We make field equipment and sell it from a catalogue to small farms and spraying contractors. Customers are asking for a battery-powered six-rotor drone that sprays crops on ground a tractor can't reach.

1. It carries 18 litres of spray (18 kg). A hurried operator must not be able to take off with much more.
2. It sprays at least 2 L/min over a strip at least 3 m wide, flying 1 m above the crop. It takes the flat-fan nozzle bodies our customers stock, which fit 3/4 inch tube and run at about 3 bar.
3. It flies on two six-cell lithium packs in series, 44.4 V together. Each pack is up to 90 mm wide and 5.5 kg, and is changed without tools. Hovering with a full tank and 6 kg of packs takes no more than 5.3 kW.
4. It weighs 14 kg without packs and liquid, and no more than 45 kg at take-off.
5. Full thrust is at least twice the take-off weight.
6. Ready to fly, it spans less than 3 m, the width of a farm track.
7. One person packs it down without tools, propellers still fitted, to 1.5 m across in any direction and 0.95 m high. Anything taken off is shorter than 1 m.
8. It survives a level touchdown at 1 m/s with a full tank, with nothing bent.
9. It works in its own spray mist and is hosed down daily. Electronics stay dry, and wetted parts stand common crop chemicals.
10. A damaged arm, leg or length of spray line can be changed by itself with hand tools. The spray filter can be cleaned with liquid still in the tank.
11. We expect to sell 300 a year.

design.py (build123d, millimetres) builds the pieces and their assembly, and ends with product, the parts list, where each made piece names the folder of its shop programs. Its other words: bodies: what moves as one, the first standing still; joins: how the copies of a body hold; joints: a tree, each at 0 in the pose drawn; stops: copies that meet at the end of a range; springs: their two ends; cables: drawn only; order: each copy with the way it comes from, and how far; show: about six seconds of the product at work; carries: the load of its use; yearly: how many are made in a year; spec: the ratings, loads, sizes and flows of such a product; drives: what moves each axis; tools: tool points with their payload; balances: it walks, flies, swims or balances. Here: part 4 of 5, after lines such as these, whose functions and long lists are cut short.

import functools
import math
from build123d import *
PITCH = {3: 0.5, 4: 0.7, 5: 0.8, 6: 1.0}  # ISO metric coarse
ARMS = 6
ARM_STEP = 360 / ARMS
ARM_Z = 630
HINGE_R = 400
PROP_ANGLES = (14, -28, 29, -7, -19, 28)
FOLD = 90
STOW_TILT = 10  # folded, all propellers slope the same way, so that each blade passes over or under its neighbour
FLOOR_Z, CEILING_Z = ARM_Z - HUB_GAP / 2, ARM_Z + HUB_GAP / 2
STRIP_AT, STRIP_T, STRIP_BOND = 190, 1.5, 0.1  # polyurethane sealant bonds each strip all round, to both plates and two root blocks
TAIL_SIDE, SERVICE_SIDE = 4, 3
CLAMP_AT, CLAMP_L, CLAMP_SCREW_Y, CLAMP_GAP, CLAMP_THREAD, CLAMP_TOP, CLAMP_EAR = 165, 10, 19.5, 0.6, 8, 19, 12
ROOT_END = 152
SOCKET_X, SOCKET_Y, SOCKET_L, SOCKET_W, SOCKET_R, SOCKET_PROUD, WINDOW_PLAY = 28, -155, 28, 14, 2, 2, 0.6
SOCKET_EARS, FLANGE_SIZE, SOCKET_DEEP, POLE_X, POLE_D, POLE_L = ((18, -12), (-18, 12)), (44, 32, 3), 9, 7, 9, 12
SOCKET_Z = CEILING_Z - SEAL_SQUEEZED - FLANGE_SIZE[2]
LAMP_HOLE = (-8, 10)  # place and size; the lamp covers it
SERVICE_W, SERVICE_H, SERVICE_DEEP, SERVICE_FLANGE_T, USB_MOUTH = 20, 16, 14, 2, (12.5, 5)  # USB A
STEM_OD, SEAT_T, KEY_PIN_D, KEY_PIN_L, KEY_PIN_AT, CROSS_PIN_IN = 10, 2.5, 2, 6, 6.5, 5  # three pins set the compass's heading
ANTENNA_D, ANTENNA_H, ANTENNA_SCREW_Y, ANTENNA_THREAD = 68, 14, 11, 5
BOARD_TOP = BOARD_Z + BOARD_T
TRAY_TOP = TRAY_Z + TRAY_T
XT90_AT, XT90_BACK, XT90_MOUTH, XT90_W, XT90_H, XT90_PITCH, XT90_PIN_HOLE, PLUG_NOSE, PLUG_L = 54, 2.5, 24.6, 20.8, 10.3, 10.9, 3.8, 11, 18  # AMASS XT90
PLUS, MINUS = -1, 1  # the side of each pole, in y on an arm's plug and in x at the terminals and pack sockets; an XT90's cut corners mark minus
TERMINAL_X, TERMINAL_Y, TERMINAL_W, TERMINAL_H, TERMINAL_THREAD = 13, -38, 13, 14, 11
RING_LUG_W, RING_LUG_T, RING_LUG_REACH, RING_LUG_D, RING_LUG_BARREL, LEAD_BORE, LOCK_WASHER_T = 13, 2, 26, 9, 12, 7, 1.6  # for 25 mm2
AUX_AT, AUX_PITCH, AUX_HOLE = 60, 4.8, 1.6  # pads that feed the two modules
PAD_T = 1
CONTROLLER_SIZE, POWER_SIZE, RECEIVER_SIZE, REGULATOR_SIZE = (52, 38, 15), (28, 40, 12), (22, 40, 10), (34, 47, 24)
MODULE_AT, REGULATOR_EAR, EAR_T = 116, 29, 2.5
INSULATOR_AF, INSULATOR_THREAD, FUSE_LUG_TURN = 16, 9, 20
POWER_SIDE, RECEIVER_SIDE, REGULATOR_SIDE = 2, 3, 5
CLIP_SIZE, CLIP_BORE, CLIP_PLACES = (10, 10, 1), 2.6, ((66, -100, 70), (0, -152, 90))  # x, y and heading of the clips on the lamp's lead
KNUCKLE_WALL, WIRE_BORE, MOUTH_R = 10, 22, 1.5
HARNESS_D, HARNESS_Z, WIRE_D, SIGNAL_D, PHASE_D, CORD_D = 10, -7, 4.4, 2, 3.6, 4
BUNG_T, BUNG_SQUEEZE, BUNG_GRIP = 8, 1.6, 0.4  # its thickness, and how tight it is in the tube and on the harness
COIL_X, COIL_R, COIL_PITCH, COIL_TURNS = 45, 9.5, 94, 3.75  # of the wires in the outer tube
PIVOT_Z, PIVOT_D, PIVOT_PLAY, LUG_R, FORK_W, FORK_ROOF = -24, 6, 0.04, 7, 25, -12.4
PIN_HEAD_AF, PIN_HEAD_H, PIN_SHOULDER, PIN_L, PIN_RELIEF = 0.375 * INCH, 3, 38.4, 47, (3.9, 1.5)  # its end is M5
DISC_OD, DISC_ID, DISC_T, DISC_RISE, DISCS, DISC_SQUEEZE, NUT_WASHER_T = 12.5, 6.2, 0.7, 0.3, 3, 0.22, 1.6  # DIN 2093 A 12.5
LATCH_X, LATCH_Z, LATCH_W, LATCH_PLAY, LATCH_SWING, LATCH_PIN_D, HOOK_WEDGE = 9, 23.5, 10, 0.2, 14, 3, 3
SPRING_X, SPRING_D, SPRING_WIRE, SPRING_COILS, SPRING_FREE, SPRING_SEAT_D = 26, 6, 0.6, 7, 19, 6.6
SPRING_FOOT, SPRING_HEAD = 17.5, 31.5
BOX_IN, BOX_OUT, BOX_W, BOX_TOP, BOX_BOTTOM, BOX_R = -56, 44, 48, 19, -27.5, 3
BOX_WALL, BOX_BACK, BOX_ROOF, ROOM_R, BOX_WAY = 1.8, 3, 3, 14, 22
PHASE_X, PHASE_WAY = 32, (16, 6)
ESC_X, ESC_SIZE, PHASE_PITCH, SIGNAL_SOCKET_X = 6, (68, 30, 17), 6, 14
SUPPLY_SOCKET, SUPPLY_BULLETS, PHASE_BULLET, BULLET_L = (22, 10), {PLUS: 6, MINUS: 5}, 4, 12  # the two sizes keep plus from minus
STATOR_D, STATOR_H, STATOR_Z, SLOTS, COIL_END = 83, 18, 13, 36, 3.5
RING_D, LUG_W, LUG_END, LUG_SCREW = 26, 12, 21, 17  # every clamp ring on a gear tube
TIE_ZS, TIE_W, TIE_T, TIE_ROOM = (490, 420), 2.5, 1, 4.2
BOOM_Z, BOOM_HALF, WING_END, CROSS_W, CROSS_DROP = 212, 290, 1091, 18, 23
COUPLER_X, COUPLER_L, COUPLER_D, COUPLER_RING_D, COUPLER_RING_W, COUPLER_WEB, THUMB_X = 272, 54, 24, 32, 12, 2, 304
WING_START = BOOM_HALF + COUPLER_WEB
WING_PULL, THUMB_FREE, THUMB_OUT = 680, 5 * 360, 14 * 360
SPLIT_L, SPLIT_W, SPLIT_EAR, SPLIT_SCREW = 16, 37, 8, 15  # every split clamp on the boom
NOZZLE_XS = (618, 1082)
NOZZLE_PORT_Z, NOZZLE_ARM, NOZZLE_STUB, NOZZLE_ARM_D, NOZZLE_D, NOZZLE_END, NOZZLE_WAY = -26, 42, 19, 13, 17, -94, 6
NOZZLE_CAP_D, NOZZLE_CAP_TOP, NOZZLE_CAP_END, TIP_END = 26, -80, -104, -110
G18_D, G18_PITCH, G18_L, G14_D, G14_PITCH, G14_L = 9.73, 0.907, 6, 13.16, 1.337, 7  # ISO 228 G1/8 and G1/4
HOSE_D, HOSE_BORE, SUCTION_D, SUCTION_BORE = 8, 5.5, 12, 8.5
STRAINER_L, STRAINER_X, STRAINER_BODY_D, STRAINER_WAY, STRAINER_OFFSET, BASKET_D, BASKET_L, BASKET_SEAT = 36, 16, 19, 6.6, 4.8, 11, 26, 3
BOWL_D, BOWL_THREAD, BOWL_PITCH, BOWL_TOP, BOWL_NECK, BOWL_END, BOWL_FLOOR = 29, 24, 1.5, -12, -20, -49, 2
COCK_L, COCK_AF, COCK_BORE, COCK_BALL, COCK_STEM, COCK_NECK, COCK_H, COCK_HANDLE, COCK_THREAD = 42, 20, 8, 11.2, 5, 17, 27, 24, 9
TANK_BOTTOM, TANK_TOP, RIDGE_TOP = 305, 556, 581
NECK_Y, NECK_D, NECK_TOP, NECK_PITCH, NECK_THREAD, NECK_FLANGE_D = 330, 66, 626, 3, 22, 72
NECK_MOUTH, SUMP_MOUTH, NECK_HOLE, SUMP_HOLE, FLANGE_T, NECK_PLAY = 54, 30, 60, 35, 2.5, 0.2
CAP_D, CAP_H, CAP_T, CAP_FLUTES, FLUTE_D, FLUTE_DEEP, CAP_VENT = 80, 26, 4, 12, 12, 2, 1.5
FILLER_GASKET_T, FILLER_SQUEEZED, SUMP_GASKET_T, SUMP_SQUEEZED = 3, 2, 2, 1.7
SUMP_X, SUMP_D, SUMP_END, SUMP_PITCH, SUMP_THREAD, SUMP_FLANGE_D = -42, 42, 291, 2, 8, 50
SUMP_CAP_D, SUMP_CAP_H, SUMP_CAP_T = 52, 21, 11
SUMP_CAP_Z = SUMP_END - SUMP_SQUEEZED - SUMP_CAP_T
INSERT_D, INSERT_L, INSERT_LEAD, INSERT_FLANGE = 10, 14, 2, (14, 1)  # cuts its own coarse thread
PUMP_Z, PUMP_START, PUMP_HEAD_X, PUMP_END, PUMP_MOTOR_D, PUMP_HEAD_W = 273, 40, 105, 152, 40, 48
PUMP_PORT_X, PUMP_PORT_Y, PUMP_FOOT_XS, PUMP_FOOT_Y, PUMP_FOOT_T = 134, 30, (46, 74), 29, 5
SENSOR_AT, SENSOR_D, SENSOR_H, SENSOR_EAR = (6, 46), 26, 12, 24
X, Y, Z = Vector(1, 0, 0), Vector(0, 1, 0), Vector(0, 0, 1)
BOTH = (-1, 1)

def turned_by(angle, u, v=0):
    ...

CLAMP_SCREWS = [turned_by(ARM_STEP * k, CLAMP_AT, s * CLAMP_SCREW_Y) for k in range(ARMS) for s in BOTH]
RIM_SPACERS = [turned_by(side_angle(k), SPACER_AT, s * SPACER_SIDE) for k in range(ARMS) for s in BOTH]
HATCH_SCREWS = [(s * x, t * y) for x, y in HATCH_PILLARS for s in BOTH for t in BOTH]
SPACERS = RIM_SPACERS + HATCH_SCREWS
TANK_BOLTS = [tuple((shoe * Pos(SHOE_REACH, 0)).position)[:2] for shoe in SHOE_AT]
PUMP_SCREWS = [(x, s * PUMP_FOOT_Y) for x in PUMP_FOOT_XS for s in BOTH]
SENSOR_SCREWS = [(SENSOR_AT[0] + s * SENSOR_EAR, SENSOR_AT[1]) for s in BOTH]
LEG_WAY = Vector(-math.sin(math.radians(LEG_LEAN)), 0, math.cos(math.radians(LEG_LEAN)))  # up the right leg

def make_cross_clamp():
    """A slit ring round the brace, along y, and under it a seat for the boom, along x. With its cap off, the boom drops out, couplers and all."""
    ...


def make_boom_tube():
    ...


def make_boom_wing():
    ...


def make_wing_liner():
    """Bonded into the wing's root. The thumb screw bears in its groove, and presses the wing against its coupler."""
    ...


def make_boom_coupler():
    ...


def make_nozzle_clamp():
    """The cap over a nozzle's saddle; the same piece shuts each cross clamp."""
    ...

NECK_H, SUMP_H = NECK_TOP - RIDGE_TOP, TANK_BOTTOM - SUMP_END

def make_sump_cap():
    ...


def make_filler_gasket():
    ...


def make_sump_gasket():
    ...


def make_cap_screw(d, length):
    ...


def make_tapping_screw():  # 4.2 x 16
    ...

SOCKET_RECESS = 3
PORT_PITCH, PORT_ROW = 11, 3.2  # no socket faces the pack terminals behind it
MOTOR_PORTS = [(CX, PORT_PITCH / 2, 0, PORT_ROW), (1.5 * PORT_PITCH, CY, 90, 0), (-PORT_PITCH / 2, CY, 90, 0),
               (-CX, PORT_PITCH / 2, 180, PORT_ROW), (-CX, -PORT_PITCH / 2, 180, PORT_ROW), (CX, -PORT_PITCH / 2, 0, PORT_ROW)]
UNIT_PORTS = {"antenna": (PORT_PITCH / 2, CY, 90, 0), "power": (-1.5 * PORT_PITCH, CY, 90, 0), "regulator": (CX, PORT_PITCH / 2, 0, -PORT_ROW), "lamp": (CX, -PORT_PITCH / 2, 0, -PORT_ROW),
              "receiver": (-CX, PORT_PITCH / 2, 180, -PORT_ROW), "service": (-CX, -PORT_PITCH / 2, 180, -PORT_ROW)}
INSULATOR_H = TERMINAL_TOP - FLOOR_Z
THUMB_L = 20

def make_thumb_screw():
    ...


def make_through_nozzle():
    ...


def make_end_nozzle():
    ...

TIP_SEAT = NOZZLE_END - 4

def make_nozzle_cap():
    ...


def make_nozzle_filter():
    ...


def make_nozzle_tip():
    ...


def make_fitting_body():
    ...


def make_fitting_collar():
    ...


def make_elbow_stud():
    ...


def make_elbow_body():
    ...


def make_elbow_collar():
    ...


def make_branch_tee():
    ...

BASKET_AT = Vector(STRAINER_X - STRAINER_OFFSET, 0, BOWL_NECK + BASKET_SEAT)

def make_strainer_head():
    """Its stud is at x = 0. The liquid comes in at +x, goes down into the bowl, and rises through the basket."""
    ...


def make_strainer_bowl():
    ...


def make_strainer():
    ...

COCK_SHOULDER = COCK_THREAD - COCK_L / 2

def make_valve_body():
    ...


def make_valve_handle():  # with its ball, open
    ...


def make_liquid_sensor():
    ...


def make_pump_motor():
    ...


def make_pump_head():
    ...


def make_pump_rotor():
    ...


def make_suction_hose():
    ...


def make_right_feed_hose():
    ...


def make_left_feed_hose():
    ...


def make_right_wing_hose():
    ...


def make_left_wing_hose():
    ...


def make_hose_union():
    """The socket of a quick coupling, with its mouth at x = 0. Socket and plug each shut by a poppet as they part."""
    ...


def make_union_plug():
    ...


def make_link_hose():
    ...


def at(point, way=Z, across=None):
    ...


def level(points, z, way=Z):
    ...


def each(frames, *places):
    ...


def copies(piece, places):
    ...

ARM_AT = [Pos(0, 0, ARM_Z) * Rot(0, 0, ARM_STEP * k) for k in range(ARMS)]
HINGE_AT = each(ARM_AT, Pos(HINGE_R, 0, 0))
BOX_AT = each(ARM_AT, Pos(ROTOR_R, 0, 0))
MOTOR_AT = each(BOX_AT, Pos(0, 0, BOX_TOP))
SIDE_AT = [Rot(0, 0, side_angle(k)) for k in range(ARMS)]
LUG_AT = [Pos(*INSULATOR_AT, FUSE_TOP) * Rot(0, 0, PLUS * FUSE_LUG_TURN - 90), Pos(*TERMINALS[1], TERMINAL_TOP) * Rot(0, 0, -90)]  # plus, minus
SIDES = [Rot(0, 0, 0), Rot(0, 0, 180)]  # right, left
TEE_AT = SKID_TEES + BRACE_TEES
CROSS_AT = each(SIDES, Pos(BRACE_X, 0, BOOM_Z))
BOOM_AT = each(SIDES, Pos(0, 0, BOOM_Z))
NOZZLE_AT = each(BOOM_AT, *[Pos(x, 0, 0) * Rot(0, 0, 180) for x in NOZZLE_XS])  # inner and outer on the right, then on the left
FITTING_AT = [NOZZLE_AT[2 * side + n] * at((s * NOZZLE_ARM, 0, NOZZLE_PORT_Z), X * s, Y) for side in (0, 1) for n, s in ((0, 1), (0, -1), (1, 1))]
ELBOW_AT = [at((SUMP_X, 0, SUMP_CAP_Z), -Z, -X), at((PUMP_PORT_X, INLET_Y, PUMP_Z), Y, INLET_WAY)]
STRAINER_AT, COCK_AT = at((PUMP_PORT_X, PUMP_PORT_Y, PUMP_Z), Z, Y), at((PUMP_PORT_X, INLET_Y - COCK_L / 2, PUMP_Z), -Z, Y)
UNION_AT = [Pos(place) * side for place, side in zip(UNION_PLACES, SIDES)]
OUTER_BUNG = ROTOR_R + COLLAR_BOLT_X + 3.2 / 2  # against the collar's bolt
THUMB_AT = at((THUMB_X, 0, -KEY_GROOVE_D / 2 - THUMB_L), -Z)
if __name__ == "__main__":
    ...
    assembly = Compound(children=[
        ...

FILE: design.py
        Pos(0, NECK_Y, NECK_TOP + FILLER_SQUEEZED - FILLER_GASKET_T) * make_filler_gasket(),  # Filler gasket-1
        Pos(SUMP_X, 0, SUMP_CAP_Z) * make_sump_cap(),  # Sump cap-1
        Pos(SUMP_X, 0, SUMP_CAP_Z + SUMP_CAP_T) * make_sump_gasket(),  # Sump gasket-1
        Pos(*SENSOR_AT, TANK_BOTTOM) * make_liquid_sensor(),  # Liquid sensor-1
        Pos(0, 0, PUMP_Z) * make_pump_motor(),  # Pump motor-1
        Pos(0, 0, PUMP_Z) * make_pump_head(),  # Pump head-1
        Pos(0, 0, PUMP_Z) * make_pump_rotor(),  # Pump rotor-1
        *copies(make_tapping_screw(), level(PUMP_SCREWS + SENSOR_SCREWS, TANK_BOTTOM - FLANGE_T - PUMP_FOOT_T, -Z)),  # Pump screw
        STRAINER_AT * make_strainer_head(),  # Strainer head-1
        STRAINER_AT * Pos(BASKET_AT) * make_strainer(),  # Strainer-1
        STRAINER_AT * Pos(STRAINER_X, 0, 0) * make_strainer_bowl(),  # Strainer bowl-1
        COCK_AT * make_valve_body(),  # Valve body-1
        COCK_AT * make_valve_handle(),  # Valve handle-1
        *copies(make_elbow_stud(), ELBOW_AT),  # Elbow stud
        *copies(make_elbow_body(), ELBOW_AT),  # Elbow body
        *copies(make_elbow_collar(), ELBOW_AT),  # Elbow collar
        at((PUMP_PORT_X, -PUMP_PORT_Y, PUMP_Z), -Y, X) * make_branch_tee(),  # Branch tee-1
        make_suction_hose(),  # Suction hose-1
        make_right_feed_hose(),  # Right feed hose-1
        make_left_feed_hose(),  # Left feed hose-1
        *copies(make_hose_union(), UNION_AT),  # Hose union
        *copies(make_union_plug(), UNION_AT),  # Union plug
        make_right_wing_hose(),  # Right wing hose-1
        make_left_wing_hose(),  # Left wing hose-1

        *copies(make_cross_clamp(), CROSS_AT),  # Cross clamp
        *copies(make_cap_screw(3, 12), each(CROSS_AT, at((LUG_W / 2, 0, CROSS_DROP + LUG_SCREW), X))),  # Cross clamp screw
        *copies(make_nozzle_clamp(), each(CROSS_AT, Rot(180, 0, 0))),  # Boom cap
        *copies(make_cap_screw(3, 16), each(CROSS_AT, *level([(0, s * SPLIT_SCREW) for s in BOTH], -SPLIT_EAR, -Z))),  # Boom cap screw
        BOOM_AT[0] * make_boom_tube(),  # Boom tube-1
        *copies(make_boom_coupler(), each(BOOM_AT, at(X * COUPLER_X, X, -Z))),  # Boom coupler
        *copies(make_thumb_screw(), each(BOOM_AT, THUMB_AT)),  # Thumb screw
        *copies(make_boom_wing(), BOOM_AT),  # Boom wing
        *copies(make_wing_liner(), each(BOOM_AT, at(X * WING_START, X))),  # Wing liner
        *copies(make_nozzle_clamp(), NOZZLE_AT),  # Nozzle clamp
        *copies(make_cap_screw(3, 16), each(NOZZLE_AT, *level([(0, s * SPLIT_SCREW) for s in BOTH], SPLIT_EAR))),  # Nozzle clamp screw
        *copies(make_through_nozzle(), NOZZLE_AT[::2]),  # Through nozzle
        *copies(make_end_nozzle(), NOZZLE_AT[1::2]),  # End nozzle
        *copies(make_nozzle_filter(), NOZZLE_AT),  # Nozzle filter
        *copies(make_nozzle_tip(), NOZZLE_AT),  # Nozzle tip
        *copies(make_nozzle_cap(), NOZZLE_AT),  # Nozzle cap
        *copies(make_fitting_body(), FITTING_AT),  # Fitting body
        *copies(make_fitting_collar(), FITTING_AT),  # Fitting collar
        *copies(make_link_hose(), each(BOOM_AT, Pos(0, 0, NOZZLE_PORT_Z))),  # Link hose
    ])


# The product

def point(place, x=0, y=0, z=0):
    return [round(v, 3) for v in (place * Pos(x, y, z)).position]


def way(place, direction):
    return [round(v, 6) for v in (place * Pos(direction)).position - place.position]


def names(piece, first, last=None):
    return [f"{piece}-{n}" for n in range(first, (last or first) + 1)]


def share(piece, k, count):
    """The copies that belong to the k-th arm or side."""
    return names(piece, count * k + 1, count * (k + 1))


def put(what, direction=None, travel=30):
    what = [what] if isinstance(what, str) else what
    return {"put": what} if direction is None else {"put": what, "from": list(direction), "travel": travel}


def group(name, steps, direction, travel):
    return [{"group": name, "steps": steps}, put("@" + name, direction, travel)]


def thread(male, d, start, end, pitch=None):
    return {"male": male, "d": d, "pitch": pitch or PITCH[d], "from": list(start), "to": list(end)}


def made(name, material, finish, **more):
    return {name: {"folder": name.lower().replace(" ", "_"), "material": material, "finish": finish, **more}}


def bought(name, what, finish=None, grams=None, **more):
    return {name: {"bought": what, **({"finish": finish} if finish else {}), **({"grams": grams} if grams else {}), **more}}


ALU, STRONG_ALU, LAMINATE, STAINLESS = "aluminium 6061-T6", "aluminium 7075-T6", "phenolic laminate", "stainless steel 303"
BLACK, CARBON, DECK, PLASTIC, MILKY = "#17181a anodised aluminium", "#35383d anodised aluminium", "#2b2c2f plastic", "black plastic", "#ecebe8 plastic"
PLATE = "#2b2c2f anodised aluminium"
MOTOR = "frameless brushless outrunner motor 8318, 120 KV, 48 V, 2.5 N m, 70 A peak"
PUMP = "DC motor 12 V 40 W with diaphragm pump head, 2.2 l/min at 3 bar, built-in relief valve at 5 bar, G1/4 ports"
COCK, STRAINER = "mini ball valve G1/4, male and female, 8 mm bore, 10 bar", "in-line suction strainer G1/4 with screw-on bowl, 50 mesh"
ELBOW, FITTING = "swivel push-in elbow with G1/4 stud, for 12 mm hose, 10 bar", "push-in fitting G1/8, 8 mm tube, straight, 10 bar"
NOZZLE_THREADS = [*[thread(False, 3, (0, s * SPLIT_SCREW, -CLAMP_GAP / 2), (0, s * SPLIT_SCREW, -SPLIT_EAR)) for s in BOTH], thread(True, NOZZLE_D, Z * NOZZLE_END, Z * NOZZLE_CAP_TOP, 2),
                  *[thread(False, G18_D, (s * NOZZLE_ARM, 0, NOZZLE_PORT_Z), (s * (NOZZLE_ARM - G18_L - 2), 0, NOZZLE_PORT_Z), G18_PITCH) for s in (1, -1)]]
G14_STUD = [thread(True, G14_D, (0, 0, 0), Z * -G14_L, G14_PITCH)]
HOSE = dict(material="polyurethane", flexible=True)

PIECES = {
    **made("Bottom plate", STRONG_ALU, PLATE), **made("Top plate", STRONG_ALU, PLATE), **made("Controller tray", LAMINATE, DECK),
    **made("Strap tunnel", "ABS", PLASTIC), **made("Pack pad", "foam", "#2b2c2f foam"), **made("Socket seal", "foam", "#26272a foam"), **made("Socket post", ALU, BLACK),
    **made("Hatch", LAMINATE, DECK), **made("Hatch seal", "foam", "#26272a foam"), **made("Fuse hood", "ABS V0", PLASTIC), **made("Wire guide", "HDPE", PLASTIC),
    **made("Side strip", LAMINATE, DECK), **made("Tail strip", LAMINATE, DECK), **made("Service strip", LAMINATE, DECK),
    **made("Root block", ALU, BLACK), **made("Upper clamp", ALU, BLACK), **made("Hub spacer", ALU, BLACK), **made("Deck post", ALU, BLACK),
    **made("Board spacer", "acetal (POM)", "white plastic"), **made("Distribution board", "FR4", "green"),
    **made("Mast foot", ALU, BLACK), **made("Mast", STRONG_ALU, BLACK), **made("Antenna seat", ALU, BLACK),
    **made("Inner tube", STRONG_ALU, CARBON), **made("Outer tube", STRONG_ALU, CARBON), **made("Harness bung", "rubber EPDM", "black rubber"),
    **made("Inner socket", STRONG_ALU, BLACK), **made("Outer socket", ALU, BLACK),
    **made("Hinge pin", "stainless steel 420", "stainless steel", threads=[thread(True, 5, Z * PIN_L, Z * (PIN_SHOULDER + PIN_RELIEF[1]))]),
    **made("Latch", STRONG_ALU, BLACK), **made("Latch spring", "stainless steel 304", "stainless steel"),
    **made("Motor box", ALU, BLACK), **made("Box cover", "aluminium 5052-H32", BLACK),
    **made("Motor base", ALU, "aluminium"), **made("Motor bell", ALU, BLACK), **made("Motor shaft", STAINLESS, "stainless steel"),
    **made("Propeller washer", ALU, BLACK),
    **made("Leg hoop", ALU, BLACK), **made("Leg saddle", ALU, BLACK), **made("Tee", ALU, BLACK), **made("Brace tube", STRONG_ALU, BLACK), **made("Skid tube", STRONG_ALU, BLACK),
    **made("Middle sleeve", "foam", "#26272a foam"), **made("End sleeve", "foam", "#26272a foam"),
    **made("Tank", "HDPE", MILKY), **made("Hanger boss", "HDPE", MILKY), **made("Pump boss", "HDPE", MILKY),
    **made("Hanger post", STRONG_ALU, "#d2301c anodised aluminium"), **made("Hanger shoe", ALU, BLACK),
    **made("Filler cap", "HDPE", "#1c8be6 plastic", threads=[thread(False, NECK_D, Z * CAP_H, Z * (CAP_T + 2 * NECK_PITCH), NECK_PITCH)]),
    **made("Sump cap", "HDPE", MILKY, threads=[thread(False, SUMP_D, Z * SUMP_CAP_H, Z * (SUMP_CAP_T + 2 * SUMP_PITCH), SUMP_PITCH), thread(False, G14_D, (0, 0, 0), Z * SUMP_CAP_T, G14_PITCH)]),
    **made("Sump gasket", "rubber EPDM", "black rubber"), **made("Filler gasket", "foam", "#26272a foam"),  # closed-cell EPDM sponge
    **made("Cross clamp", ALU, BLACK), **made("Boom tube", STRONG_ALU, BLACK), **made("Boom coupler", ALU, BLACK), **made("Boom wing", STRONG_ALU, BLACK), **made("Nozzle clamp", ALU, BLACK),
    **made("Boom cap", ALU, BLACK, folder="nozzle_clamp"), **made("Wing liner", ALU, BLACK),
    **made("Filler neck", "HDPE", MILKY, threads=[thread(True, NECK_D, Z * NECK_H, Z * (NECK_H - NECK_THREAD), NECK_PITCH)]),
    **made("Sump neck", "HDPE", MILKY, threads=[thread(True, SUMP_D, Z * SUMP_H, Z * (SUMP_H - SUMP_THREAD), SUMP_PITCH)]),
    **made("Hinge washer", LAMINATE, "#3a2a20 plastic"),

    # Every machine screw without a lock nut or lock washer goes in with medium threadlocker; the thumb screws have a locking patch.
    **{name: {"bought": size, "finish": "stainless steel"} for size, pieces in {
        "ISO7380 M3x8": ("Plate screw", "Pack socket screw", "Hood screw"), "ISO7380 M3x10": ("Hatch screw",), "ISO7380 M3x6": ("Antenna screw",), "ISO7380 M3x18": ("Root clamp screw",),
        "ISO7380 M4x8": ("Mast screw",), "ISO7380 M6x10": ("Block screw",), "ISO7380 M4x10": ("Root pin screw", "Hanger screw"), "ISO4762 M4x12": ("Saddle screw",),
        "ISO4762 M3x10": ("Module screw",), "ISO4762 M3x16": ("Nozzle clamp screw",),
        "ISO7380 M3x30": ("Board screw",), "ISO4762 M3x40": ("Arm bolt",), "ISO4762 M4x10": ("Motor screw",), "TAPPING 4.2x16": ("Pump screw",),
        "ISO7380 M6x8": ("Insulator screw",), "ISO7380 M6x12": ("Lug screw",), "ISO10642 M4x10": ("Shoe screw",),
        "ISO10511 M3": ("Hub nut", "Arm nut")}.items() for name in pieces},
    **bought("Saddle nut", "CLINCH M4", "stainless steel", material="precipitation-hardened stainless steel"),  # the grade for hard sheet, up to 90 HRB
    **{name: {"bought": size, "finish": "blackened stainless steel"} for size, pieces in {
        "ISO4762 M3x6": ("Cover screw",), "ISO4762 M3x12": ("Tee screw", "Cross clamp screw"), "ISO4762 M3x14": ("Collar screw",), "ISO4762 M3x16": ("Boom cap screw",), "ISO4762 M3x30": ("Tee bolt",),
        "ISO7380 M4x20": ("Propeller screw",), "ISO10511 M3": ("Tee nut",), "ISO7040 M5": ("Hinge nut",), "ISO7089 M6": ("Nut washer",), "ISO4762 M6x16": ("Tank bolt",)}.items() for name in pieces},
    **bought("Bearing outer ring", "BEARING 6901"), **bought("Bearing inner ring", "BEARING 6901"),
    **bought("Hinge spring", "disc spring DIN 2093 A, 12.5 x 6.2 x 0.7, 660 N, stainless", "stainless steel", 0.5, material="stainless spring steel", flexible=True),
    **{f"{hand} propeller": {"bought": f"carbon propeller 32 x 10.5 inch, {hand.lower()}, 10 mm bore, 4 holes on 23 mm, 25 kgf, 5500 rpm", "finish": "#4b4f56 plastic", "grams": 120,
                             "material": "carbon fibre and epoxy on a foam core"} for hand in ("Clockwise", "Anticlockwise")},
    **bought("Tank insert", "flanged self-tapping insert for plastics M6, 10 x 14", "stainless steel", 5.5, material=STAINLESS,
             threads=[thread(True, INSERT_D, (0, 0, 0), Z * (INSERT_FLANGE[1] - INSERT_L), -INSERT_LEAD), thread(False, 6, Z * INSERT_FLANGE[1], Z * (INSERT_FLANGE[1] - INSERT_L))]),
    **bought("Tank washer", "large or penny washer ISO7093 M6, 18 x 1.6, stainless", "blackened stainless steel", 2.8, material="stainless steel 304"),
    **bought("Lock washer", "spring lock washer M6, DIN 127 B, 6.1 x 11.8 x 1.6", "stainless steel", 0.9, material="stainless spring steel"),
    **bought("Wave washer", "wave spring washer 12 x 18 x 0.2, for 12 mm shaft, 25 N", "stainless steel", 0.2, material="stainless spring steel", flexible=True),
    **bought("Hinge rivet", "blind rivet 3.2 x 6, dome, aluminium, grip 1.5 to 3.5", "aluminium", 0.35, material="aluminium AlMg3.5", set=True),
    **{name: {"bought": f"slotted spring pin ISO 8752 2 x {length}, stainless", "finish": "stainless steel", "grams": grams, "material": "stainless spring steel", "flexible": True}
       for name, length, grams in (("Foot pin", KEY_PIN_L, 0.09), ("Mast pin", STEM_OD, 0.15))},
    **bought("Latch pin", "hardened dowel pin 3 m6 x 20, martensitic stainless, ISO 8734", "stainless steel", 1.1, material="hardened stainless steel 420"),
    **bought("Cable tie", "cable tie 2.5 x 160, nylon, 80 N", PLASTIC, 0.4, material="pa66", flexible=True),
    **bought("Harness tie", "cable tie 2.5 x 100, nylon, 80 N", PLASTIC, 0.2, material="pa66", flexible=True),
    **bought("Lead clip", "self-adhesive cable clip 10 x 10, for 2.5 mm", PLASTIC, 0.3, material="pa66"),
    **bought("Main fuse", "bolt-down MEGA fuse 250 A 70 V, M6", PLASTIC, 12, material="tinned copper"),
    **bought("Fuse insulator", "stand-off insulator 16 x 25, M6 inserts, 600 V", "red plastic", 13, material="PA6-GF30 V0",
             threads=[thread(False, 6, (0, 0, 0), Z * INSULATOR_THREAD), thread(False, 6, Z * INSULATOR_H, Z * (INSULATOR_H - INSULATOR_THREAD))]),
    **bought("Ring lug", "bare ring terminal 25 mm2, M6", "tin", 6.6, material="copper, tinned"),
    **bought("Shaft circlip", "shaft circlip DIN 471 12 x 1, groove 11.5 x 1.1", "stainless steel", 0.5, material="stainless spring steel", flexible=True),
    **bought("Thumb screw", "knurled thumb screw M4 x 20, with collar, head 16 x 9.5", "blackened stainless steel", 9.3, material=STAINLESS, threads=[thread(True, 4, (0, 0, 0), Z * -THUMB_L)]),
    **bought("Tube plug", "tube end plug for tube dia. 19 x 1", PLASTIC, 1.4, material="polyethylene", flexible=True),
    **bought("Grommet", "rubber grommet for a 12 mm hole, 12 x 8, 1.5 mm panel", "black rubber", 1, material="rubber EPDM", flexible=True),
    **bought("Deck grommet", "blind rubber grommet with sealing membrane for a 12 mm hole, 1.5 mm panel", "black rubber", 1, material="rubber EPDM", flexible=True),
    **bought("Service cap", "sealing cap for a USB A socket", "black rubber", 0.7, material="silicone", flexible=True),
    **bought("Motor stator", MOTOR, "copper", 270, material="laminated silicon steel, varnished copper windings"),
    **bought("Motor rotor", MOTOR, "#17181a paint", 190, material="steel ring with neodymium magnets"),
    **bought("Speed controller", "potted brushless speed controller with bullet sockets, 12 cells, 50.4 V, 80 A", PLASTIC, 70, material="aluminium"),
    **bought("Thermal pad", "adhesive thermal pad, 1 mm", "grey rubber", 4, material="silicone"),
    **bought("Flight controller", "flight controller with inertial unit and barometer, 5 V 2 W", PLASTIC, 55, material="aluminium"),
    **bought("Power module", "power module, 60 V in, 5 V 3 A out, with fuse and voltage sensing", PLASTIC, 28, material="ABS"),
    **bought("Radio receiver", "radio receiver 2.4 GHz, 5 V", PLASTIC, 12, material="ABS"),
    **bought("Pump regulator", "potted pump regulator and switch, 15 to 60 V in, 12 V 6 A out", PLASTIC, 72, material="ABS"),
    **bought("Satellite antenna", "satellite receiver with antenna and compass, 5 V", "white plastic", 38, material="ASA",
             threads=[thread(False, 3, Y * (s * ANTENNA_SCREW_Y), (0, s * ANTENNA_SCREW_Y, ANTENNA_THREAD)) for s in BOTH]),
    **bought("Status lamp", "multicolour LED status lamp, 5 V 1 W, self-adhesive", "white plastic", 12, material="PC"),
    **bought("Service socket", "USB panel socket with self-adhesive flange", "nickel", 9, material="PA6"),
    **bought("Liquid sensor", "capacitive liquid sensor, 5 V, senses through the wall", PLASTIC, 16, material="ABS"),
    **bought("Controller pad", "adhesive foam pad 50 x 36 x 1", "grey foam", 0.5, material="foam"),
    **bought("Module pad", "adhesive foam pad 20 x 38 x 1", "grey foam", 0.2, material="foam"),
    **bought("Arm socket", "XT90 board socket, 90 A", "#f0b01c plastic", 8, material="PA6"),
    **bought("Arm plug", "XT90 cable plug, 90 A", "#f0b01c plastic", 7, material="PA6"),
    **bought("Power terminal", "press-fit power terminal 13 x 13, 25 pins, M6 thread, 250 A", "tin", 15, material="brass",
             threads=[thread(False, 6, Z * TERMINAL_H, Z * (TERMINAL_H - TERMINAL_THREAD))]),
    **bought("Pack socket", "sealed anti-spark battery panel socket, two 9 mm poles, 250 A, 400 A for 30 s", "#f0a01c plastic", 28, material="PA6"),
    **bought("Pack strap", "hook-and-loop battery strap 20 x 600, with buckle", "black fabric", 12, material="nylon webbing", flexible=True),
    **bought("Long pack strap", "hook-and-loop battery strap 20 x 630, with buckle", "black fabric", 13, material="nylon webbing", flexible=True),
    **bought("Pump motor", PUMP, "#8d7f66 paint", 190, material="steel"), **bought("Pump rotor", PUMP, "steel", 110, material="steel"),
    **bought("Pump head", PUMP, PLASTIC, 140, material="PP", threads=[thread(False, G14_D, (PUMP_PORT_X, s * PUMP_PORT_Y, 0), (PUMP_PORT_X, s * (PUMP_PORT_Y - G14_L - 2), 0), G14_PITCH) for s in BOTH]),
    **bought("Elbow stud", ELBOW, "brass", 12.6, material="brass", threads=G14_STUD), **bought("Elbow body", ELBOW, PLASTIC, 13.2, material="pbt"),
    **bought("Elbow collar", ELBOW, PLASTIC, 0.8, material="pom"),
    **bought("Branch tee", "push-in branch tee G1/4, 8 mm tube, 10 bar", PLASTIC, 22, material="pbt", threads=G14_STUD),
    **bought("Fitting body", FITTING, "brass", 14, material="brass", threads=[thread(True, G18_D, (0, 0, 0), Z * -G18_L, G18_PITCH)]),
    **bought("Fitting collar", FITTING, "#2350d8 plastic", 0.4, material="pom"),
    **bought("Strainer head", STRAINER, PLASTIC, 18, material="PP",
             threads=[thread(True, G14_D, (0, 0, 0), X * -G14_L, G14_PITCH), thread(False, G14_D, X * STRAINER_L, X * (STRAINER_L - COCK_THREAD), G14_PITCH),
                      thread(True, BOWL_THREAD, (STRAINER_X, 0, BOWL_NECK), (STRAINER_X, 0, BOWL_TOP), BOWL_PITCH)]),
    **bought("Strainer bowl", STRAINER, MILKY, 9, material="PP", threads=[thread(False, BOWL_THREAD, Z * BOWL_TOP, Z * (BOWL_NECK - 2), BOWL_PITCH)]),
    **bought("Strainer", STRAINER, "stainless steel", 3, material="stainless steel 304"),
    **bought("Valve body", COCK, PLASTIC, 22, material="PP",
             threads=[thread(True, G14_D, X * COCK_SHOULDER, X * (-COCK_L / 2), G14_PITCH), thread(False, G14_D, X * (COCK_L / 2), X * -COCK_SHOULDER, G14_PITCH)]),
    **bought("Valve handle", COCK, PLASTIC, 4, material="PP"),
    **bought("Through nozzle", "spray nozzle body with drip valve, saddle for 3/4 inch tube with M3 inserts, two G1/8 ports", PLASTIC, 38, material="PP", threads=NOZZLE_THREADS),
    **bought("End nozzle", "spray nozzle body with drip valve, saddle for 3/4 inch tube with M3 inserts, one G1/8 port", PLASTIC, 36, material="PP", threads=NOZZLE_THREADS[:4]),
    **bought("Nozzle cap", "spray nozzle cap", "#12b583 plastic", 6, material="PP", threads=[thread(False, NOZZLE_D, Z * NOZZLE_CAP_TOP, Z * TIP_SEAT, 2)]),
    **bought("Nozzle filter", "spray tip filter, 100 mesh", "#2350d8 plastic", 1.5, material="PP"),
    **bought("Nozzle tip", "flat fan spray tip 110-015, 0.59 l/min at 3 bar", "#f07a1c plastic", 1.5, material="pom"),
    **bought("Suction hose", "polyurethane hose 12 x 8.5, 10 bar", "#e2e2de plastic", 70, tube=SUCTION_D, **HOSE),
    **{name: {"bought": "polyurethane hose 8 x 5.5, 10 bar", "finish": "#d2d3d0 plastic", "grams": grams, "tube": HOSE_D, **HOSE}
       for name, grams in (("Right feed hose", 17), ("Left feed hose", 26), ("Right wing hose", 9), ("Left wing hose", 11), ("Link hose", 12))},
    **bought("Hose union", "self-sealing quick coupling socket, push-in for 8 mm tube, 8 bar", PLASTIC, 8, material="PP"),
    **bought("Union plug", "self-sealing quick coupling plug, push-in for 8 mm tube, 8 bar", PLASTIC, 4, material="PP"),
}

BODIES, JOINS, JOINTS, STOPS, SPRINGS, DRIVES, CABLES = {"frame": ["Bottom plate-1"]}, [], [], [], [], [], []
STUB_STEPS, ARM_STEPS, PROP_STEPS = [], [], []
WING_NAMES = ("right", "left")
RED, WIRE_BLACK, GREY = "red rubber", "black rubber", "grey rubber"


def cable(d, finish, *runs):
    """runs: a body, the place that the corners are given in, and the corners. Each corner is rounded as widely as its neighbours allow."""
    bodies, bends = zip(*[(body, (place * Pos(p)).position) for body, place, points in runs for p in points])
    legs = [b - a for a, b in zip(bends, bends[1:])]
    tangents = [0, *(math.tan(math.radians(a.get_angle(b)) / 2) for a, b in zip(legs, legs[1:])), 0]
    radii = [leg.length / max(a + b, 1e-6) for leg, a, b in zip(legs, tangents, tangents[1:])]
    path = [(bodies[0], bends[0], legs[0])]
    for k, (before, after) in enumerate(zip(legs, legs[1:]), 1):
        setback = min(radii[k - 1], radii[k]) * tangents[k]
        for place, heading in ((bends[k] - before.normalized() * setback, before), (bends[k] + after.normalized() * setback, after)):
            if min((place - path[-1][1]).length, (place - bends[-1]).length) > 0.5:
                path.append((bodies[k], place, heading))
    path.append((bodies[-1], bends[-1], legs[-1]))
    CABLES.append({"d": d, "finish": finish, "through": [[body, point(Pos(place)), [round(v, 4) for v in heading.normalized()]] for body, place, heading in path]})


WIRE_Z, SIGNAL_Z = -3.5, 3.3  # of the pair in the hinge's guides, and of the signal lead above the pair
SLEEVE_END, BUNG_SLEEVE = HINGE_R - 60, (OUTER_BUNG - 8, OUTER_BUNG + BUNG_T + TIE_W + 2)


def harness_coil(steps=12):
    """The wires are wound loosely round a shock cord, and lashed to both its ends. Folding draws 26 mm through the hinge, where they bend on a radius of 15.7;
    the turns have 43 mm to give, and the cord pulls them back with 20 N as the arm is raised."""
    for turns in [k / steps for k in range(round(steps * COIL_TURNS) + 1)]:
        wound = math.sin(math.pi / 2 * min(1, turns, COIL_TURNS - turns)) ** 1.5
        y, z = turned_by(360 * turns - 90, COIL_R * wound)
        yield (HINGE_R + COIL_X + COIL_PITCH * turns, y, z + (1 - wound) * (WIRE_Z if turns < 1 else HARNESS_Z))


def in_harness(k, y=0, z=0):
    """The run of a wire in arm k: from the root's bung, through the hinge's guides and round the cord, to the bung behind the collar's bolt."""
    inner = [(x, 0, HARNESS_Z) for x in (ROOT_END - 16, ROOT_END - 8, SLEEVE_END, SLEEVE_END + 10)] + [(HINGE_R - KNUCKLE_WALL - x, 0, WIRE_Z) for x in (12, 0)]
    outer = [(HINGE_R + KNUCKLE_WALL, 0, WIRE_Z), *harness_coil(), *[(x, 0, HARNESS_Z) for x in (*BUNG_SLEEVE, BUNG_SLEEVE[1] + 6)]]
    return [(body, ARM_AT[k] * Pos(0, y, z), points) for body, points in (("frame", inner), (f"arm {k + 1}", outer))]


def across_arm(k):
    """The turn of rotor k that lays its propeller across the arm, for folding."""
    return (ARM_STEP * k + 90 + STOW_TILT - PROP_ANGLES[k] + 90) % 180 - 90


PORT_Z = TRAY_TOP + PAD_T + CONTROLLER_SIZE[2] / 2
WORLD = Location()


def from_port(port, straight=18):
    x, y, angle, rise = port
    return [(x + dx, y + dy, PORT_Z + rise) for dx, dy in (turned_by(angle, -SOCKET_RECESS), turned_by(angle, straight))]

for k in range(ARMS):
    n, hinge, arm = k + 1, HINGE_AT[k], f"arm {k + 1}"
    one = lambda piece: f"{piece}-{n}"
    out, side = Vector(way(hinge, X)), Vector(way(hinge, Y))
    prop = f"{'Anticlockwise' if k % 2 else 'Clockwise'} propeller-{k // 2 + 1}"
    rivets, outer_rings, inner_rings = share("Hinge rivet", k, 4), share("Bearing outer ring", k, 2), share("Bearing inner ring", k, 2)
    guides, bungs, ties = [share(piece, k, 2) for piece in ("Wire guide", "Harness bung", "Harness tie")]  # inner, outer
    BODIES[arm] = [*map(one, ("Outer socket", "Outer tube", "Latch pin", "Latch spring", "Motor box", "Arm bolt", "Arm nut", "Box cover", "Thermal pad", "Speed controller", "Motor base", "Motor stator")),
                   guides[1], bungs[1], ties[1], *rivets[2:], *outer_rings, *share("Collar screw", k, 2), *share("Cover screw", k, 4), *share("Motor screw", k, 4)]
    BODIES[f"latch {n}"] = [one("Latch")]
    BODIES[f"rotor {n}"] = [*map(one, ("Motor bell", "Motor rotor", "Motor shaft", "Wave washer", "Shaft circlip", "Propeller washer")), prop, *inner_rings, *share("Propeller screw", k, 4)]
    JOINS += [[one("Inner tube"), one("Inner socket"), "glue"], [one("Outer tube"), one("Outer socket"), "glue"], [one("Outer tube"), one("Motor box"), "clamp"],
              [one("Inner tube"), one("Root block"), "glue"], [bungs[0], one("Inner tube"), "press"], [bungs[1], one("Outer tube"), "press"],
              [one("Latch pin"), one("Outer socket"), "press"], [one("Thermal pad"), one("Box cover"), "glue"], [one("Speed controller"), one("Thermal pad"), "glue"],
              [one("Motor stator"), one("Motor base"), "glue"], [one("Motor rotor"), one("Motor bell"), "glue"],  # retaining compound for 150 C
              [one("Motor shaft"), one("Motor bell"), "press"],
              *[[ring_copy, one("Motor base"), "press"] for ring_copy in outer_rings],
              [one("Arm socket"), "Distribution board-1", "solder"], [one("Arm plug"), one("Arm socket"), "press"]]  # the plug holds by its sprung contacts
    over_boom = {f"{WING_NAMES[k // 3]} wing screw": THUMB_FREE, f"{WING_NAMES[k // 3]} wing": WING_PULL} if k % 3 == 0 else {}
    JOINTS += [
        {"name": f"fold {n}", "type": "hinge", "on": "frame", "moves": arm, "at": point(hinge, z=PIVOT_Z), "axis": list(side), "range": [0, FOLD],
         "after": {f"latch {n}": LATCH_SWING, f"rotor {n}": across_arm(k), **over_boom}, "holds_by": [one("Latch"), one("Inner socket")]},
        {"name": f"latch {n}", "type": "hinge", "on": arm, "moves": f"latch {n}", "at": point(hinge, LATCH_X, 0, LATCH_Z), "axis": list(side), "range": [0, LATCH_SWING]},
        {"name": f"rotor {n}", "type": "hinge", "on": arm, "moves": f"rotor {n}", "at": point(MOTOR_AT[k]), "axis": [0, 0, 1]}]
    STOPS += [{"joint": f"fold {n}", "at": end, "between": [one("Outer socket"), one("Inner socket")]} for end in (0, FOLD)]
    STOPS += [{"joint": f"latch {n}", "at": end, "between": [one("Latch"), one("Outer socket")]} for end in (0, LATCH_SWING)]
    SPRINGS.append({"copy": one("Latch spring"), "from": [arm, point(hinge, SPRING_X, 0, SPRING_FOOT)], "to": [f"latch {n}", point(hinge, SPRING_X, 0, SPRING_HEAD)]})
    # 0.08 N m/A. With packs and filled to the mark, 40.4 kg, a rotor hovers at 2815 rpm and 2.32 N m; that falls to 1.3 as the tank empties, and is 2.5 at the 43 kg limit.
    # Full thrust, 155 N, takes 4300 rpm, 5.5 N m and 65 A from the packs.
    DRIVES.append({"joint": f"rotor {n}", "by": [one("Motor stator"), one("Motor rotor")], "rated": 2.5, "peak": 5.5, "speed": 5300 * 6})

    bell = [put(one("Motor bell")), put(one("Motor rotor"), -Z), put(one("Motor shaft"), Z, 60), put(one("Wave washer"), -Z, 45)]
    motor = [put(one("Motor base")), put([outer_rings[0], inner_rings[0]], -Z), put([outer_rings[1], inner_rings[1]], Z), put(one("Motor stator"), Z, 40),
             *group(f"bell {n}", bell, Z, 50), put(one("Shaft circlip"), -Z, 10)]
    cover = [put(one("Box cover")), put(one("Thermal pad"), Z), put(one("Speed controller"), Z)]
    STUB_STEPS += group(f"stub {n}", [
        put(one("Inner socket")), put(guides[0], -out, 55), put(one("Inner tube"), -out, 55), put(rivets[0], -side, 15), put(rivets[1], side, 15),
        put(bungs[0], -out, 15), {"put": [ties[0]], "in_place": "tied"}], out, 90)
    STUB_STEPS += [put(share("Root pin screw", k, 2)[i], side * s, 15) for i, s in enumerate(BOTH)] + [put(one("Arm plug"), out, 14)]
    ARM_STEPS += group(arm, [
        put(one("Outer socket")), put(guides[1], out, 55), put(one("Outer tube"), out, 55), put(rivets[2], -side, 15), put(rivets[3], side, 15),
        put(bungs[1], out, 30), {"put": [ties[1]], "in_place": "tied"}, put(one("Motor box"), out, 50), put(one("Arm bolt"), -side, 50), put(one("Arm nut"), side, 12),
        put(share("Collar screw", k, 2), -side), *group(f"motor {n}", motor, Z, 15), put(share("Motor screw", k, 4), -Z, 60),
        *group(f"cover {n}", cover, -Z, 30), put(share("Cover screw", k, 4), -Z, 15)], out, 20)
    ARM_STEPS += [put(share("Hinge washer", k, 2), out, 30), put(one("Hinge pin"), -side, 50), *[put(disc, side, 15) for disc in share("Hinge spring", k, DISCS)],
                  put(one("Nut washer"), side, 15), put(one("Hinge nut"), side, 12), put(one("Latch spring"), Z), put(one("Latch"), Z), put(one("Latch pin"), side)]
    PROP_STEPS += [put(prop, Z), put(one("Propeller washer"), Z), put(share("Propeller screw", k, 4), Z)]

    # The harness unplugs at both ends: its bullets pass the bungs and guides, and it is drawn out through the hatch.
    plug_end, plug_z, esc_top = XT90_AT + XT90_MOUTH + PLUG_L, BOARD_TOP + XT90_H / 2 - ARM_Z, BOX_BOTTOM + PAD_T + ESC_SIZE[2]
    supply, signal, phases = ESC_X + SUPPLY_SOCKET[0], ESC_X + SIGNAL_SOCKET_X, ESC_X - ESC_SIZE[0] / 2
    for body, ends in (("frame", (ROOT_END - 8, SLEEVE_END)), (arm, BUNG_SLEEVE)):
        cable(HARNESS_D, "black fabric", (body, ARM_AT[k], [(x, 0, HARNESS_Z) for x in ends]))  # braided sleeves
    cable(CORD_D, "black fabric", (arm, ARM_AT[k], [(HINGE_R + COIL_X, 0, 0), (BUNG_SLEEVE[0] - 40, 0, 0), (BUNG_SLEEVE[0], 0, HARNESS_Z + CORD_D)]))  # shock cord
    for s, finish in ((PLUS, RED), (MINUS, WIRE_BLACK)):
        cable(WIRE_D, finish, ("frame", ARM_AT[k], [(plug_end + x, s * XT90_PITCH / 2, plug_z) for x in (0, 10)]), *in_harness(k, s * WIRE_D / 2),
              (arm, BOX_AT[k], [(-44, s * 11, -2), (-14, s * 12, 7.5), *[(supply, s * SUPPLY_SOCKET[1], z) for z in (7.5, esc_top, esc_top - BULLET_L / 2)]]))
    cable(SIGNAL_D, GREY, ("frame", WORLD, from_port(MOTOR_PORTS[k])), ("frame", ARM_AT[k], [(85, 0, 8)]), *in_harness(k, z=SIGNAL_Z),
          (arm, BOX_AT[k], [(-46, 8, 6), (-30, 18, 7), (-14, 19, 0), (8, 15, 0), (signal, 0, 0), (signal, 0, esc_top - SOCKET_RECESS)]))
    for s in (-1, 0, 1):
        cable(PHASE_D, WIRE_BLACK, (arm, BOX_AT[k], [*[(x, s * PHASE_PITCH, esc_top - ESC_SIZE[2] / 2) for x in (phases + BULLET_L / 2, phases - 14)],
                                                     *[(x, s * 4.5, 4.5) for x in (phases - 14, PHASE_X)], *[(PHASE_X, s * 4.5, BOX_TOP + z) for z in (-BOX_ROOF, STATOR_Z - COIL_END)]]))

GEAR_STEPS, WING_STEPS = [], []
for k, hand in enumerate(WING_NAMES):
    n, out, frame = k + 1, Vector(way(SIDES[k], X)), SIDES[k]
    fore, down_leg = Vector(way(frame, Y)), Vector(way(frame, -LEG_WAY))
    skid_tees, brace_tees, nozzles, fittings = [2 * k + 1, 2 * k + 2], [2 * k + 5, 2 * k + 6], [2 * k + 1, 2 * k + 2], [3 * k + 1, 3 * k + 2, 3 * k + 3]
    bodies, feed_hose_copy, wing_hose_copy = [f"Through nozzle-{n}", f"End nozzle-{n}"], f"{hand.title()} feed hose-1", f"{hand.title()} wing hose-1"
    ends = list(zip(BOTH, share("End sleeve", k, 2), share("Tube plug", k, 2)))
    bolted = lambda tees: [step for t in tees for step in (put(f"Tee bolt-{t}", way(TEE_AT[t - 1], -Y), 35), put(f"Tee nut-{t}", way(TEE_AT[t - 1], Y), 10))]
    pinched = lambda tees: [put(f"Tee screw-{t}", way(TEE_AT[t - 1], -Z), 15) for t in tees]
    brace = [put(f"Brace tube-{n}"), put(f"Cross clamp-{n}", fore, 130), put(f"Cross clamp screw-{n}", out, 15),
             *[put(f"Tee-{t}", fore * s) for t, s in zip(brace_tees, BOTH)], *bolted(brace_tees)]
    skid = [put(f"Skid tube-{n}"), put(f"Middle sleeve-{n}", fore, 400), *[put(f"Tee-{t}", fore * s, 190) for t, s in zip(skid_tees, BOTH)], *pinched(skid_tees),
            *[step for s, sleeve, plug in ends for step in (put(plug, fore * s, 15), put(sleeve, fore * s, 165))]]
    GEAR_STEPS += [*group(f"{hand} brace", brace, down_leg, 230), *pinched(brace_tees), *group(f"{hand} skid", skid, down_leg, 30), *bolted(skid_tees)]
    JOINS += [[f"Tee-{t}", f"Skid tube-{n}", "clamp"] for t in skid_tees] + [[f"Tee-{t}", f"Leg hoop-{1 + (i + k) % 2}", "clamp"] for i, t in enumerate(brace_tees)]
    JOINS += [[f"Tee-{t}", f"Leg hoop-{1 + (i + k) % 2}", "clamp"] for i, t in enumerate(skid_tees)] + [[f"Tee-{t}", f"Brace tube-{n}", "clamp"] for t in brace_tees]
    JOINS += [[f"Middle sleeve-{n}", f"Skid tube-{n}", "press"], *[[piece, f"Skid tube-{n}", "press"] for _, *pair in ends for piece in pair],
              [f"Cross clamp-{n}", f"Brace tube-{n}", "clamp"], [f"Boom cap-{n}", "Boom tube-1", "clamp"], [f"Boom coupler-{n}", "Boom tube-1", "glue"],
              [f"Wing liner-{n}", f"Boom wing-{n}", "glue"], [f"Tube plug-{n + 4}", f"Boom wing-{n}", "press"], *[[f"Nozzle clamp-{i}", f"Boom wing-{n}", "clamp"] for i in nozzles],
              *[[f"Link hose-{n}", f"Fitting body-{i}", "press"] for i in fittings[1:]], [wing_hose_copy, f"Fitting body-{fittings[0]}", "press"], [wing_hose_copy, f"Union plug-{n}", "press"],
              [feed_hose_copy, "Branch tee-1", "press"], [feed_hose_copy, f"Hose union-{n}", "press"]]  # each hose is gripped by its fitting's collet, and let go by the collar
    BODIES[f"{hand} wing"] = [f"Boom wing-{n}", f"Wing liner-{n}", f"Tube plug-{n + 4}", f"Link hose-{n}", wing_hose_copy, f"Union plug-{n}", *bodies, *[f"Fitting {part}-{i}" for i in fittings for part in ("body", "collar")],
                              *[f"Nozzle {part}-{i}" for i in nozzles for part in ("clamp", "filter", "tip", "cap")], *share("Nozzle clamp screw", k, 4)]
    BODIES[f"{hand} wing screw"] = [f"Thumb screw-{n}"]
    # The wing is free after 34 mm, once the coupling of its hose is unlatched; the rest of the slide carries it clear of the folding arm
    JOINTS += [{"name": f"{hand} wing screw", "type": "screw", "on": "frame", "moves": f"{hand} wing screw", "at": point(BOOM_AT[k], THUMB_X), "axis": [0, 0, -1], "pitch": PITCH[4], "range": [0, THUMB_OUT], "comes_out": True},
               {"name": f"{hand} wing", "type": "slide", "on": "frame", "moves": f"{hand} wing", "at": point(BOOM_AT[k], THUMB_X), "axis": list(out), "range": [0, WING_PULL], "comes_out": True,
                "after": {f"{hand} wing screw": THUMB_FREE}, "holds_by": [f"Thumb screw-{n}", f"Boom wing-{n}"]}]
    STOPS.append({"joint": f"{hand} wing", "at": 0, "between": [f"Boom wing-{n}", f"Boom coupler-{n}"]})
    wing = [put(f"Boom wing-{n}"), put(f"Wing liner-{n}", -out)]
    for i, body, x, ports in zip(nozzles, bodies, NOZZLE_XS, ([(fittings[0], -1), (fittings[1], 1)], [(fittings[2], -1)])):
        wing += group(f"nozzle {i}", [put(body), put(f"Nozzle filter-{i}", -Z), put(f"Nozzle tip-{i}", -Z), put(f"Nozzle cap-{i}", -Z, 40),
                                      *[put([f"Fitting body-{f}", f"Fitting collar-{f}"], out * s, 12) for f, s in ports]], out, WING_END - x + 70)
        wing += [put(f"Nozzle clamp-{i}", Z, 15), put(share("Nozzle clamp screw", i - 1, 2), Z, 20), put(f"Link hose-{n}", out) if x == NOZZLE_XS[0] else put(f"Tube plug-{n + 4}", out, 15)]
    WING_STEPS += [put(f"Boom cap-{n}", -Z, 15), put(share("Boom cap screw", k, 2), -Z, 20), {"put": [feed_hose_copy], "in_place": "threaded"}, put(f"Hose union-{n}", out, 20),
                   *group(f"{hand} wing", [*wing, put(wing_hose_copy, -out, 25), put(f"Union plug-{n}", -out, 20)], out, 50), put(f"Thumb screw-{n}", -Z)]

HANGER_BOSSES, PUMP_BOSSES = names("Hanger boss", 1, 4), names("Pump boss", 1, 6)
STRIPS = [*names("Side strip", 1, 3), "Service strip-1", "Tail strip-1", "Side strip-4"]
BODIES.update({"pump rotor": ["Pump rotor-1"], "filler cap": ["Filler cap-1", "Filler gasket-1"], "valve": ["Valve handle-1"], "bowl": ["Strainer bowl-1"]})
JOINTS += [{"name": "pump", "type": "hinge", "on": "frame", "moves": "pump rotor", "at": [PUMP_HEAD_X, 0, PUMP_Z], "axis": [1, 0, 0]},
           {"name": "filler cap", "type": "screw", "on": "frame", "moves": "filler cap", "at": [0, NECK_Y, NECK_TOP], "axis": [0, 0, 1], "pitch": NECK_PITCH, "range": [0, 2880], "comes_out": True},
           {"name": "valve", "type": "hinge", "on": "frame", "moves": "valve", "at": point(COCK_AT), "axis": [0, 0, 1], "range": [0, 90], "holds_by": ["Valve handle-1", "Valve body-1"]},
           {"name": "bowl", "type": "screw", "on": "frame", "moves": "bowl", "at": point(STRAINER_AT, STRAINER_X), "axis": [0, 0, -1], "pitch": BOWL_PITCH, "range": [0, 2160], "comes_out": True,
            "after": {"valve": 90}}]
DRIVES.append({"joint": "pump", "by": ["Pump motor-1", "Pump rotor-1"], "rated": 0.08, "peak": 0.25, "speed": 3000 * 6})
JOINS += [*[[terminal, "Distribution board-1", "press"] for terminal in names("Power terminal", 1, 2)],
          *[[fitting, "Tank-1", "weld"] for fitting in ("Filler neck-1", "Sump neck-1", *HANGER_BOSSES, *PUMP_BOSSES)],  # spin welds
          *[[piece, "Hatch-1", "glue"] for piece in names("Strap tunnel", 1, 2) + names("Pack pad", 1, 2) + ["Hatch seal-1"]],
          *[[strip, frame, "glue"] for k, strip in enumerate(STRIPS) for frame in ("Bottom plate-1", "Top plate-1", f"Root block-{k + 1}", f"Root block-{(k + 1) % ARMS + 1}")],
          *[[nut, "Bottom plate-1", "press"] for nut in names("Saddle nut", 1, 8)], *[[clip, "Bottom plate-1", "glue"] for clip in names("Lead clip", 1, 2)],
          *[[f"Socket seal-{i}", f"Pack socket-{i}", "press"] for i in (1, 2)],
          *[[f"Leg saddle-{i + 1}", f"Leg hoop-{i // 2 + 1}", "clamp"] for i in range(4)], *[[tie, "Leg hoop-1", "tie"] for tie in names("Cable tie", 1, 2)],
          ["Grommet-1", "Bottom plate-1", "snap"], ["Grommet-2", "Bottom plate-1", "snap"], ["Deck grommet-1", "Top plate-1", "snap"], ["Service cap-1", "Service socket-1", "press"],
          *[[loop, "Hatch-1", "tie"] for loop in names("Pack strap", 1, 2) + names("Long pack strap", 1, 2)],  # led through two slots and closed by hook and loop
          *[[f"Elbow body-{i}", f"Elbow stud-{i}", "press"] for i in (1, 2)],
          ["Pump motor-1", "Pump head-1", "press"],
          ["Suction hose-1", "Elbow body-1", "press"], ["Suction hose-1", "Elbow body-2", "press"],  # gripped by collets
          ["Controller pad-1", "Controller tray-1", "glue"], ["Flight controller-1", "Controller pad-1", "glue"], ["Module pad-1", "Bottom plate-1", "glue"], ["Module pad-2", "Bottom plate-1", "glue"],
          ["Power module-1", "Module pad-1", "glue"], ["Radio receiver-1", "Module pad-2", "glue"], ["Status lamp-1", "Tail strip-1", "glue"], ["Service socket-1", "Service strip-1", "glue"],
          ["Mast-1", "Mast foot-1", "glue"], ["Antenna seat-1", "Mast-1", "glue"],
          ["Foot pin-1", "Mast foot-1", "press"], ["Mast pin-1", "Mast foot-1", "press"], ["Mast pin-2", "Antenna seat-1", "press"],
          ["Filler gasket-1", "Filler cap-1", "press"], ["Sump gasket-1", "Sump cap-1", "press"], ["Strainer-1", "Strainer head-1", "press"]]

BELLY_SCREWS = len(CLAMP_SCREWS + SPACERS)
ORDER = [
    put("Bottom plate-1"), put(names("Saddle nut", 1, 8), Z, 10), put(names("Root block", 1, 6) + names("Hub spacer", 1, len(SPACERS)) + names("Socket post", 1, 6) + ["Fuse insulator-1"], Z),
    put(names("Block screw", 1, 12) + names("Plate screw", 1, BELLY_SCREWS) + names("Pack socket screw", 1, 4) + names("Hood screw", 1, 2) + ["Insulator screw-1"], -Z, 15),
    put(names("Grommet", 1, 2), Z, 10), put(names("Board screw", 1, 4), -Z, 35), put(names("Board spacer", 1, 4), Z),
    *group("board", [put("Distribution board-1"), put(names("Arm socket", 1, 6) + names("Power terminal", 1, 2), Z)], Z, 40),
    put(names("Board spacer", 5, 8), Z), put("Controller tray-1", Z), put(names("Deck post", 1, 4), Z),
    put(["Pump regulator-1", "Main fuse-1"], Z, 50), put(names("Module screw", 1, 2), Z, 40), put(names("Hub nut", 1, 2), -Z, 12),
    put(names("Pack socket", 1, 2), Z, 40), put(names("Pack socket screw", 5, 8), Z, 15), put(names("Socket seal", 1, 2), Z, 15),
    put(names("Ring lug", 1, 2), Z), put(names("Lock washer", 1, 3), Z), put(names("Lug screw", 1, 3), Z), put("Fuse hood-1", Z), put(names("Hood screw", 3, 4), Z, 15),
    put(["Controller pad-1", "Module pad-1", "Module pad-2", *names("Lead clip", 1, 2)], Z), put(["Flight controller-1", "Power module-1", "Radio receiver-1"], Z),
    *[step for i in range(4) for step in group(f"hanger {i + 1}", [put(f"Hanger shoe-{i + 1}"), put(share("Hanger post", i, 2), Z), put(share("Shoe screw", i, 2), -Z, 15)], -Z, 15)],
    put(names("Hanger screw", 1, 8), Z), put(names("Leg hoop", 1, 2), -Z), put(names("Leg saddle", 1, 4), -Z), put(names("Saddle screw", 1, 8), -Z, 15), *GEAR_STEPS,
    *group("tank", [
        put("Tank-1"), put("Filler neck-1", Z, 110), put("Sump neck-1", -Z, 10), put(HANGER_BOSSES, Z, 25), put(PUMP_BOSSES, -Z, 20), put(names("Tank insert", 1, 4), Z, 20),
        *group("sump", [put("Sump cap-1"), put("Sump gasket-1", Z), put(["Elbow stud-1", "Elbow body-1", "Elbow collar-1"], -Z, 12)], -Z, 30),
        *group("pump", [put(["Pump head-1", "Pump motor-1", "Pump rotor-1"]), put("Branch tee-1", -Y, 12), put(["Strainer head-1", "Strainer-1", "Strainer bowl-1"], Y, 12),
                        put(["Valve body-1", "Valve handle-1"], Y, 12), put(["Elbow stud-2", "Elbow body-2", "Elbow collar-2"], Y, 12)], -Z, 30),
        put("Liquid sensor-1", -Z), put(names("Pump screw", 1, 6), -Z, 20)], -Z, 640),
    *[{"put": [f"{piece}-{i + 1}"], "path": [[0, 0, rise], [math.copysign(140, x), 0, 0]]} for i, (x, _) in enumerate(TANK_BOLTS) for piece, rise in (("Tank washer", 3), ("Tank bolt", 18))],
    {"put": names("Cable tie", 1, 2), "in_place": "tied"},
    *STUB_STEPS, put(names("Upper clamp", 1, 6), Z), put(names("Root clamp screw", 1, 12), Z), put(names("Side strip", 1, 4), Z, 50),
    *group("tail strip", [put("Tail strip-1"), put("Status lamp-1", -Y)], Z, 50),
    *group("service strip", [put("Service strip-1"), *[put(piece, way(SIDE_AT[SERVICE_SIDE], X)) for piece in ("Service socket-1", "Service cap-1")]], Z, 50),
    *group("deck", [put("Top plate-1"), put("Deck grommet-1", Z, 10),
                    *group("mast", [put("Mast foot-1"), put("Foot pin-1", -Z, 10), put("Mast-1", Z), put("Antenna seat-1", Z), put(names("Mast pin", 1, 2), X, 15),
                                    put("Satellite antenna-1", Z), put(names("Antenna screw", 1, 2), -Z, 10)], Z, 10), put("Mast screw-1", -Z, 15)], Z, 40),
    put(names("Block screw", 13, 24) + names("Plate screw", BELLY_SCREWS + 1, BELLY_SCREWS + len(RIM_SPACERS)), Z, 15),
    *ARM_STEPS,  # the outer arms go on only when the hub is a closed box
    *group("hatch", [put("Hatch-1"), put("Hatch seal-1", -Z, 10), put(names("Pack pad", 1, 2), Z, 10),
                     {"put": names("Pack strap", 1, 2) + names("Long pack strap", 1, 2), "in_place": "threaded"}, put(names("Strap tunnel", 1, 2), -Z, 10)], Z, 20),
    put(names("Hatch screw", 1, len(HATCH_SCREWS)), Z, 15),
    *group("filler cap", [put("Filler cap-1"), put("Filler gasket-1", -Z)], Z, 30),
    *group("boom", [put("Boom tube-1"), put("Boom coupler-1", X), put("Boom coupler-2", -X)], -Z, 30),
    *WING_STEPS, {"put": ["Suction hose-1"], "in_place": "threaded"},  # hoses are bent by hand and pushed into their fittings
    *PROP_STEPS,
]

# 44.4 V (50.4 V full), 120 A in hover, 390 A for seconds: two six-cell packs in the pack sockets, linked in series, feed the distribution board's terminals
#   by 25 mm2 leads with ring lugs, plus through the 250 A main fuse. Sockets and terminals bear 250 A; the fuse holds 390 A for 20 s. The flight controller warns at 43.5 V.
#   The fuse's hood covers every bare part of this rail; the sockets' poles and the lugs' barrels are in heat-shrink sleeves.
#   Six XT90 plugs, 65 A peak each, feed the speed controllers by 12 AWG pairs in the arms, which end in bullet plugs; three phase wires go on to each stator. No brakes or encoders.
# 5 V, 3 A: the power module, fed from the board through a 3 A fuse, supplies the flight controller, and through it the receiver, antenna, lamp, service socket and liquid sensor.
# 12 V, 6 A: the pump regulator, fed from the board through a 3 A fuse, drives the pump motor by a two-core lead down the right rear leg.
# The flight controller sends pulses by one lead to each speed controller and to the pump regulator, which also reads the liquid sensor.
POLE_Z, LEAD_D = SOCKET_Z - SOCKET_DEEP - POLE_L / 2, 10
cable(LEAD_D, RED, ("frame", WORLD, [(s * (SOCKET_X - POLE_X - POLE_D / 2), SOCKET_Y, POLE_Z) for s in BOTH]))  # the series link
for s, finish, lug in zip((PLUS, MINUS), (RED, WIRE_BLACK), LUG_AT):
    pole = Pos(s * (SOCKET_X + POLE_X), SOCKET_Y, POLE_Z) * Rot(0, 0, 90 + s * FUSE_LUG_TURN)
    cable(LEAD_D, finish, ("frame", pole, [(POLE_D / 2 + x, 0, 0) for x in (0, 10)]), ("frame", lug, [(RING_LUG_REACH + x, 0, RING_LUG_D / 2) for x in (10, 0)]))
for side, size, base, port in ((POWER_SIDE, POWER_SIZE, PAD_T, 9), (REGULATOR_SIDE, REGULATOR_SIZE, 0, 8)):
    face, z = MODULE_AT - size[0] / 2, FLOOR_Z + base + size[2] / 2
    for s, finish in zip(BOTH, (RED, WIRE_BLACK)):
        cable(2, finish, ("frame", SIDE_AT[side], [(AUX_AT, s * AUX_PITCH / 2, BOARD_TOP), *[(AUX_AT + x, s * AUX_PITCH / 2, BOARD_TOP + 9) for x in (0, 14)],
                                                   *[(face + x, port + s * 1.2, z) for x in (-9, SOCKET_RECESS)]]))
for unit, side, size, base, port in (("power", POWER_SIDE, POWER_SIZE, PAD_T, -9), ("receiver", RECEIVER_SIDE, RECEIVER_SIZE, PAD_T, -9), ("regulator", REGULATOR_SIDE, REGULATOR_SIZE, 0, -8)):
    face, z = MODULE_AT - size[0] / 2, FLOOR_Z + base + size[2] / 2
    cable(2.5, GREY, ("frame", WORLD, from_port(UNIT_PORTS[unit], 24)), ("frame", SIDE_AT[side], [(68, port, PORT_Z - PORT_ROW), (face - 10, port, z), (face + SOCKET_RECESS, port, z)]))
cable(2.5, GREY, ("frame", WORLD, from_port(UNIT_PORTS["service"], 14)),
      ("frame", SIDE_AT[SERVICE_SIDE], [(70, 0, PORT_Z - PORT_ROW), (130, 0, PORT_Z - PORT_ROW), (160, 0, ARM_Z), (STRIP_AT + STRIP_T - SERVICE_DEEP, 0, ARM_Z)]))
CLIP_Z, LAMP_LEAD_X = CLIP_SIZE[2] + CLIP_BORE / 2, LAMP_HOLE[0] + 2.5
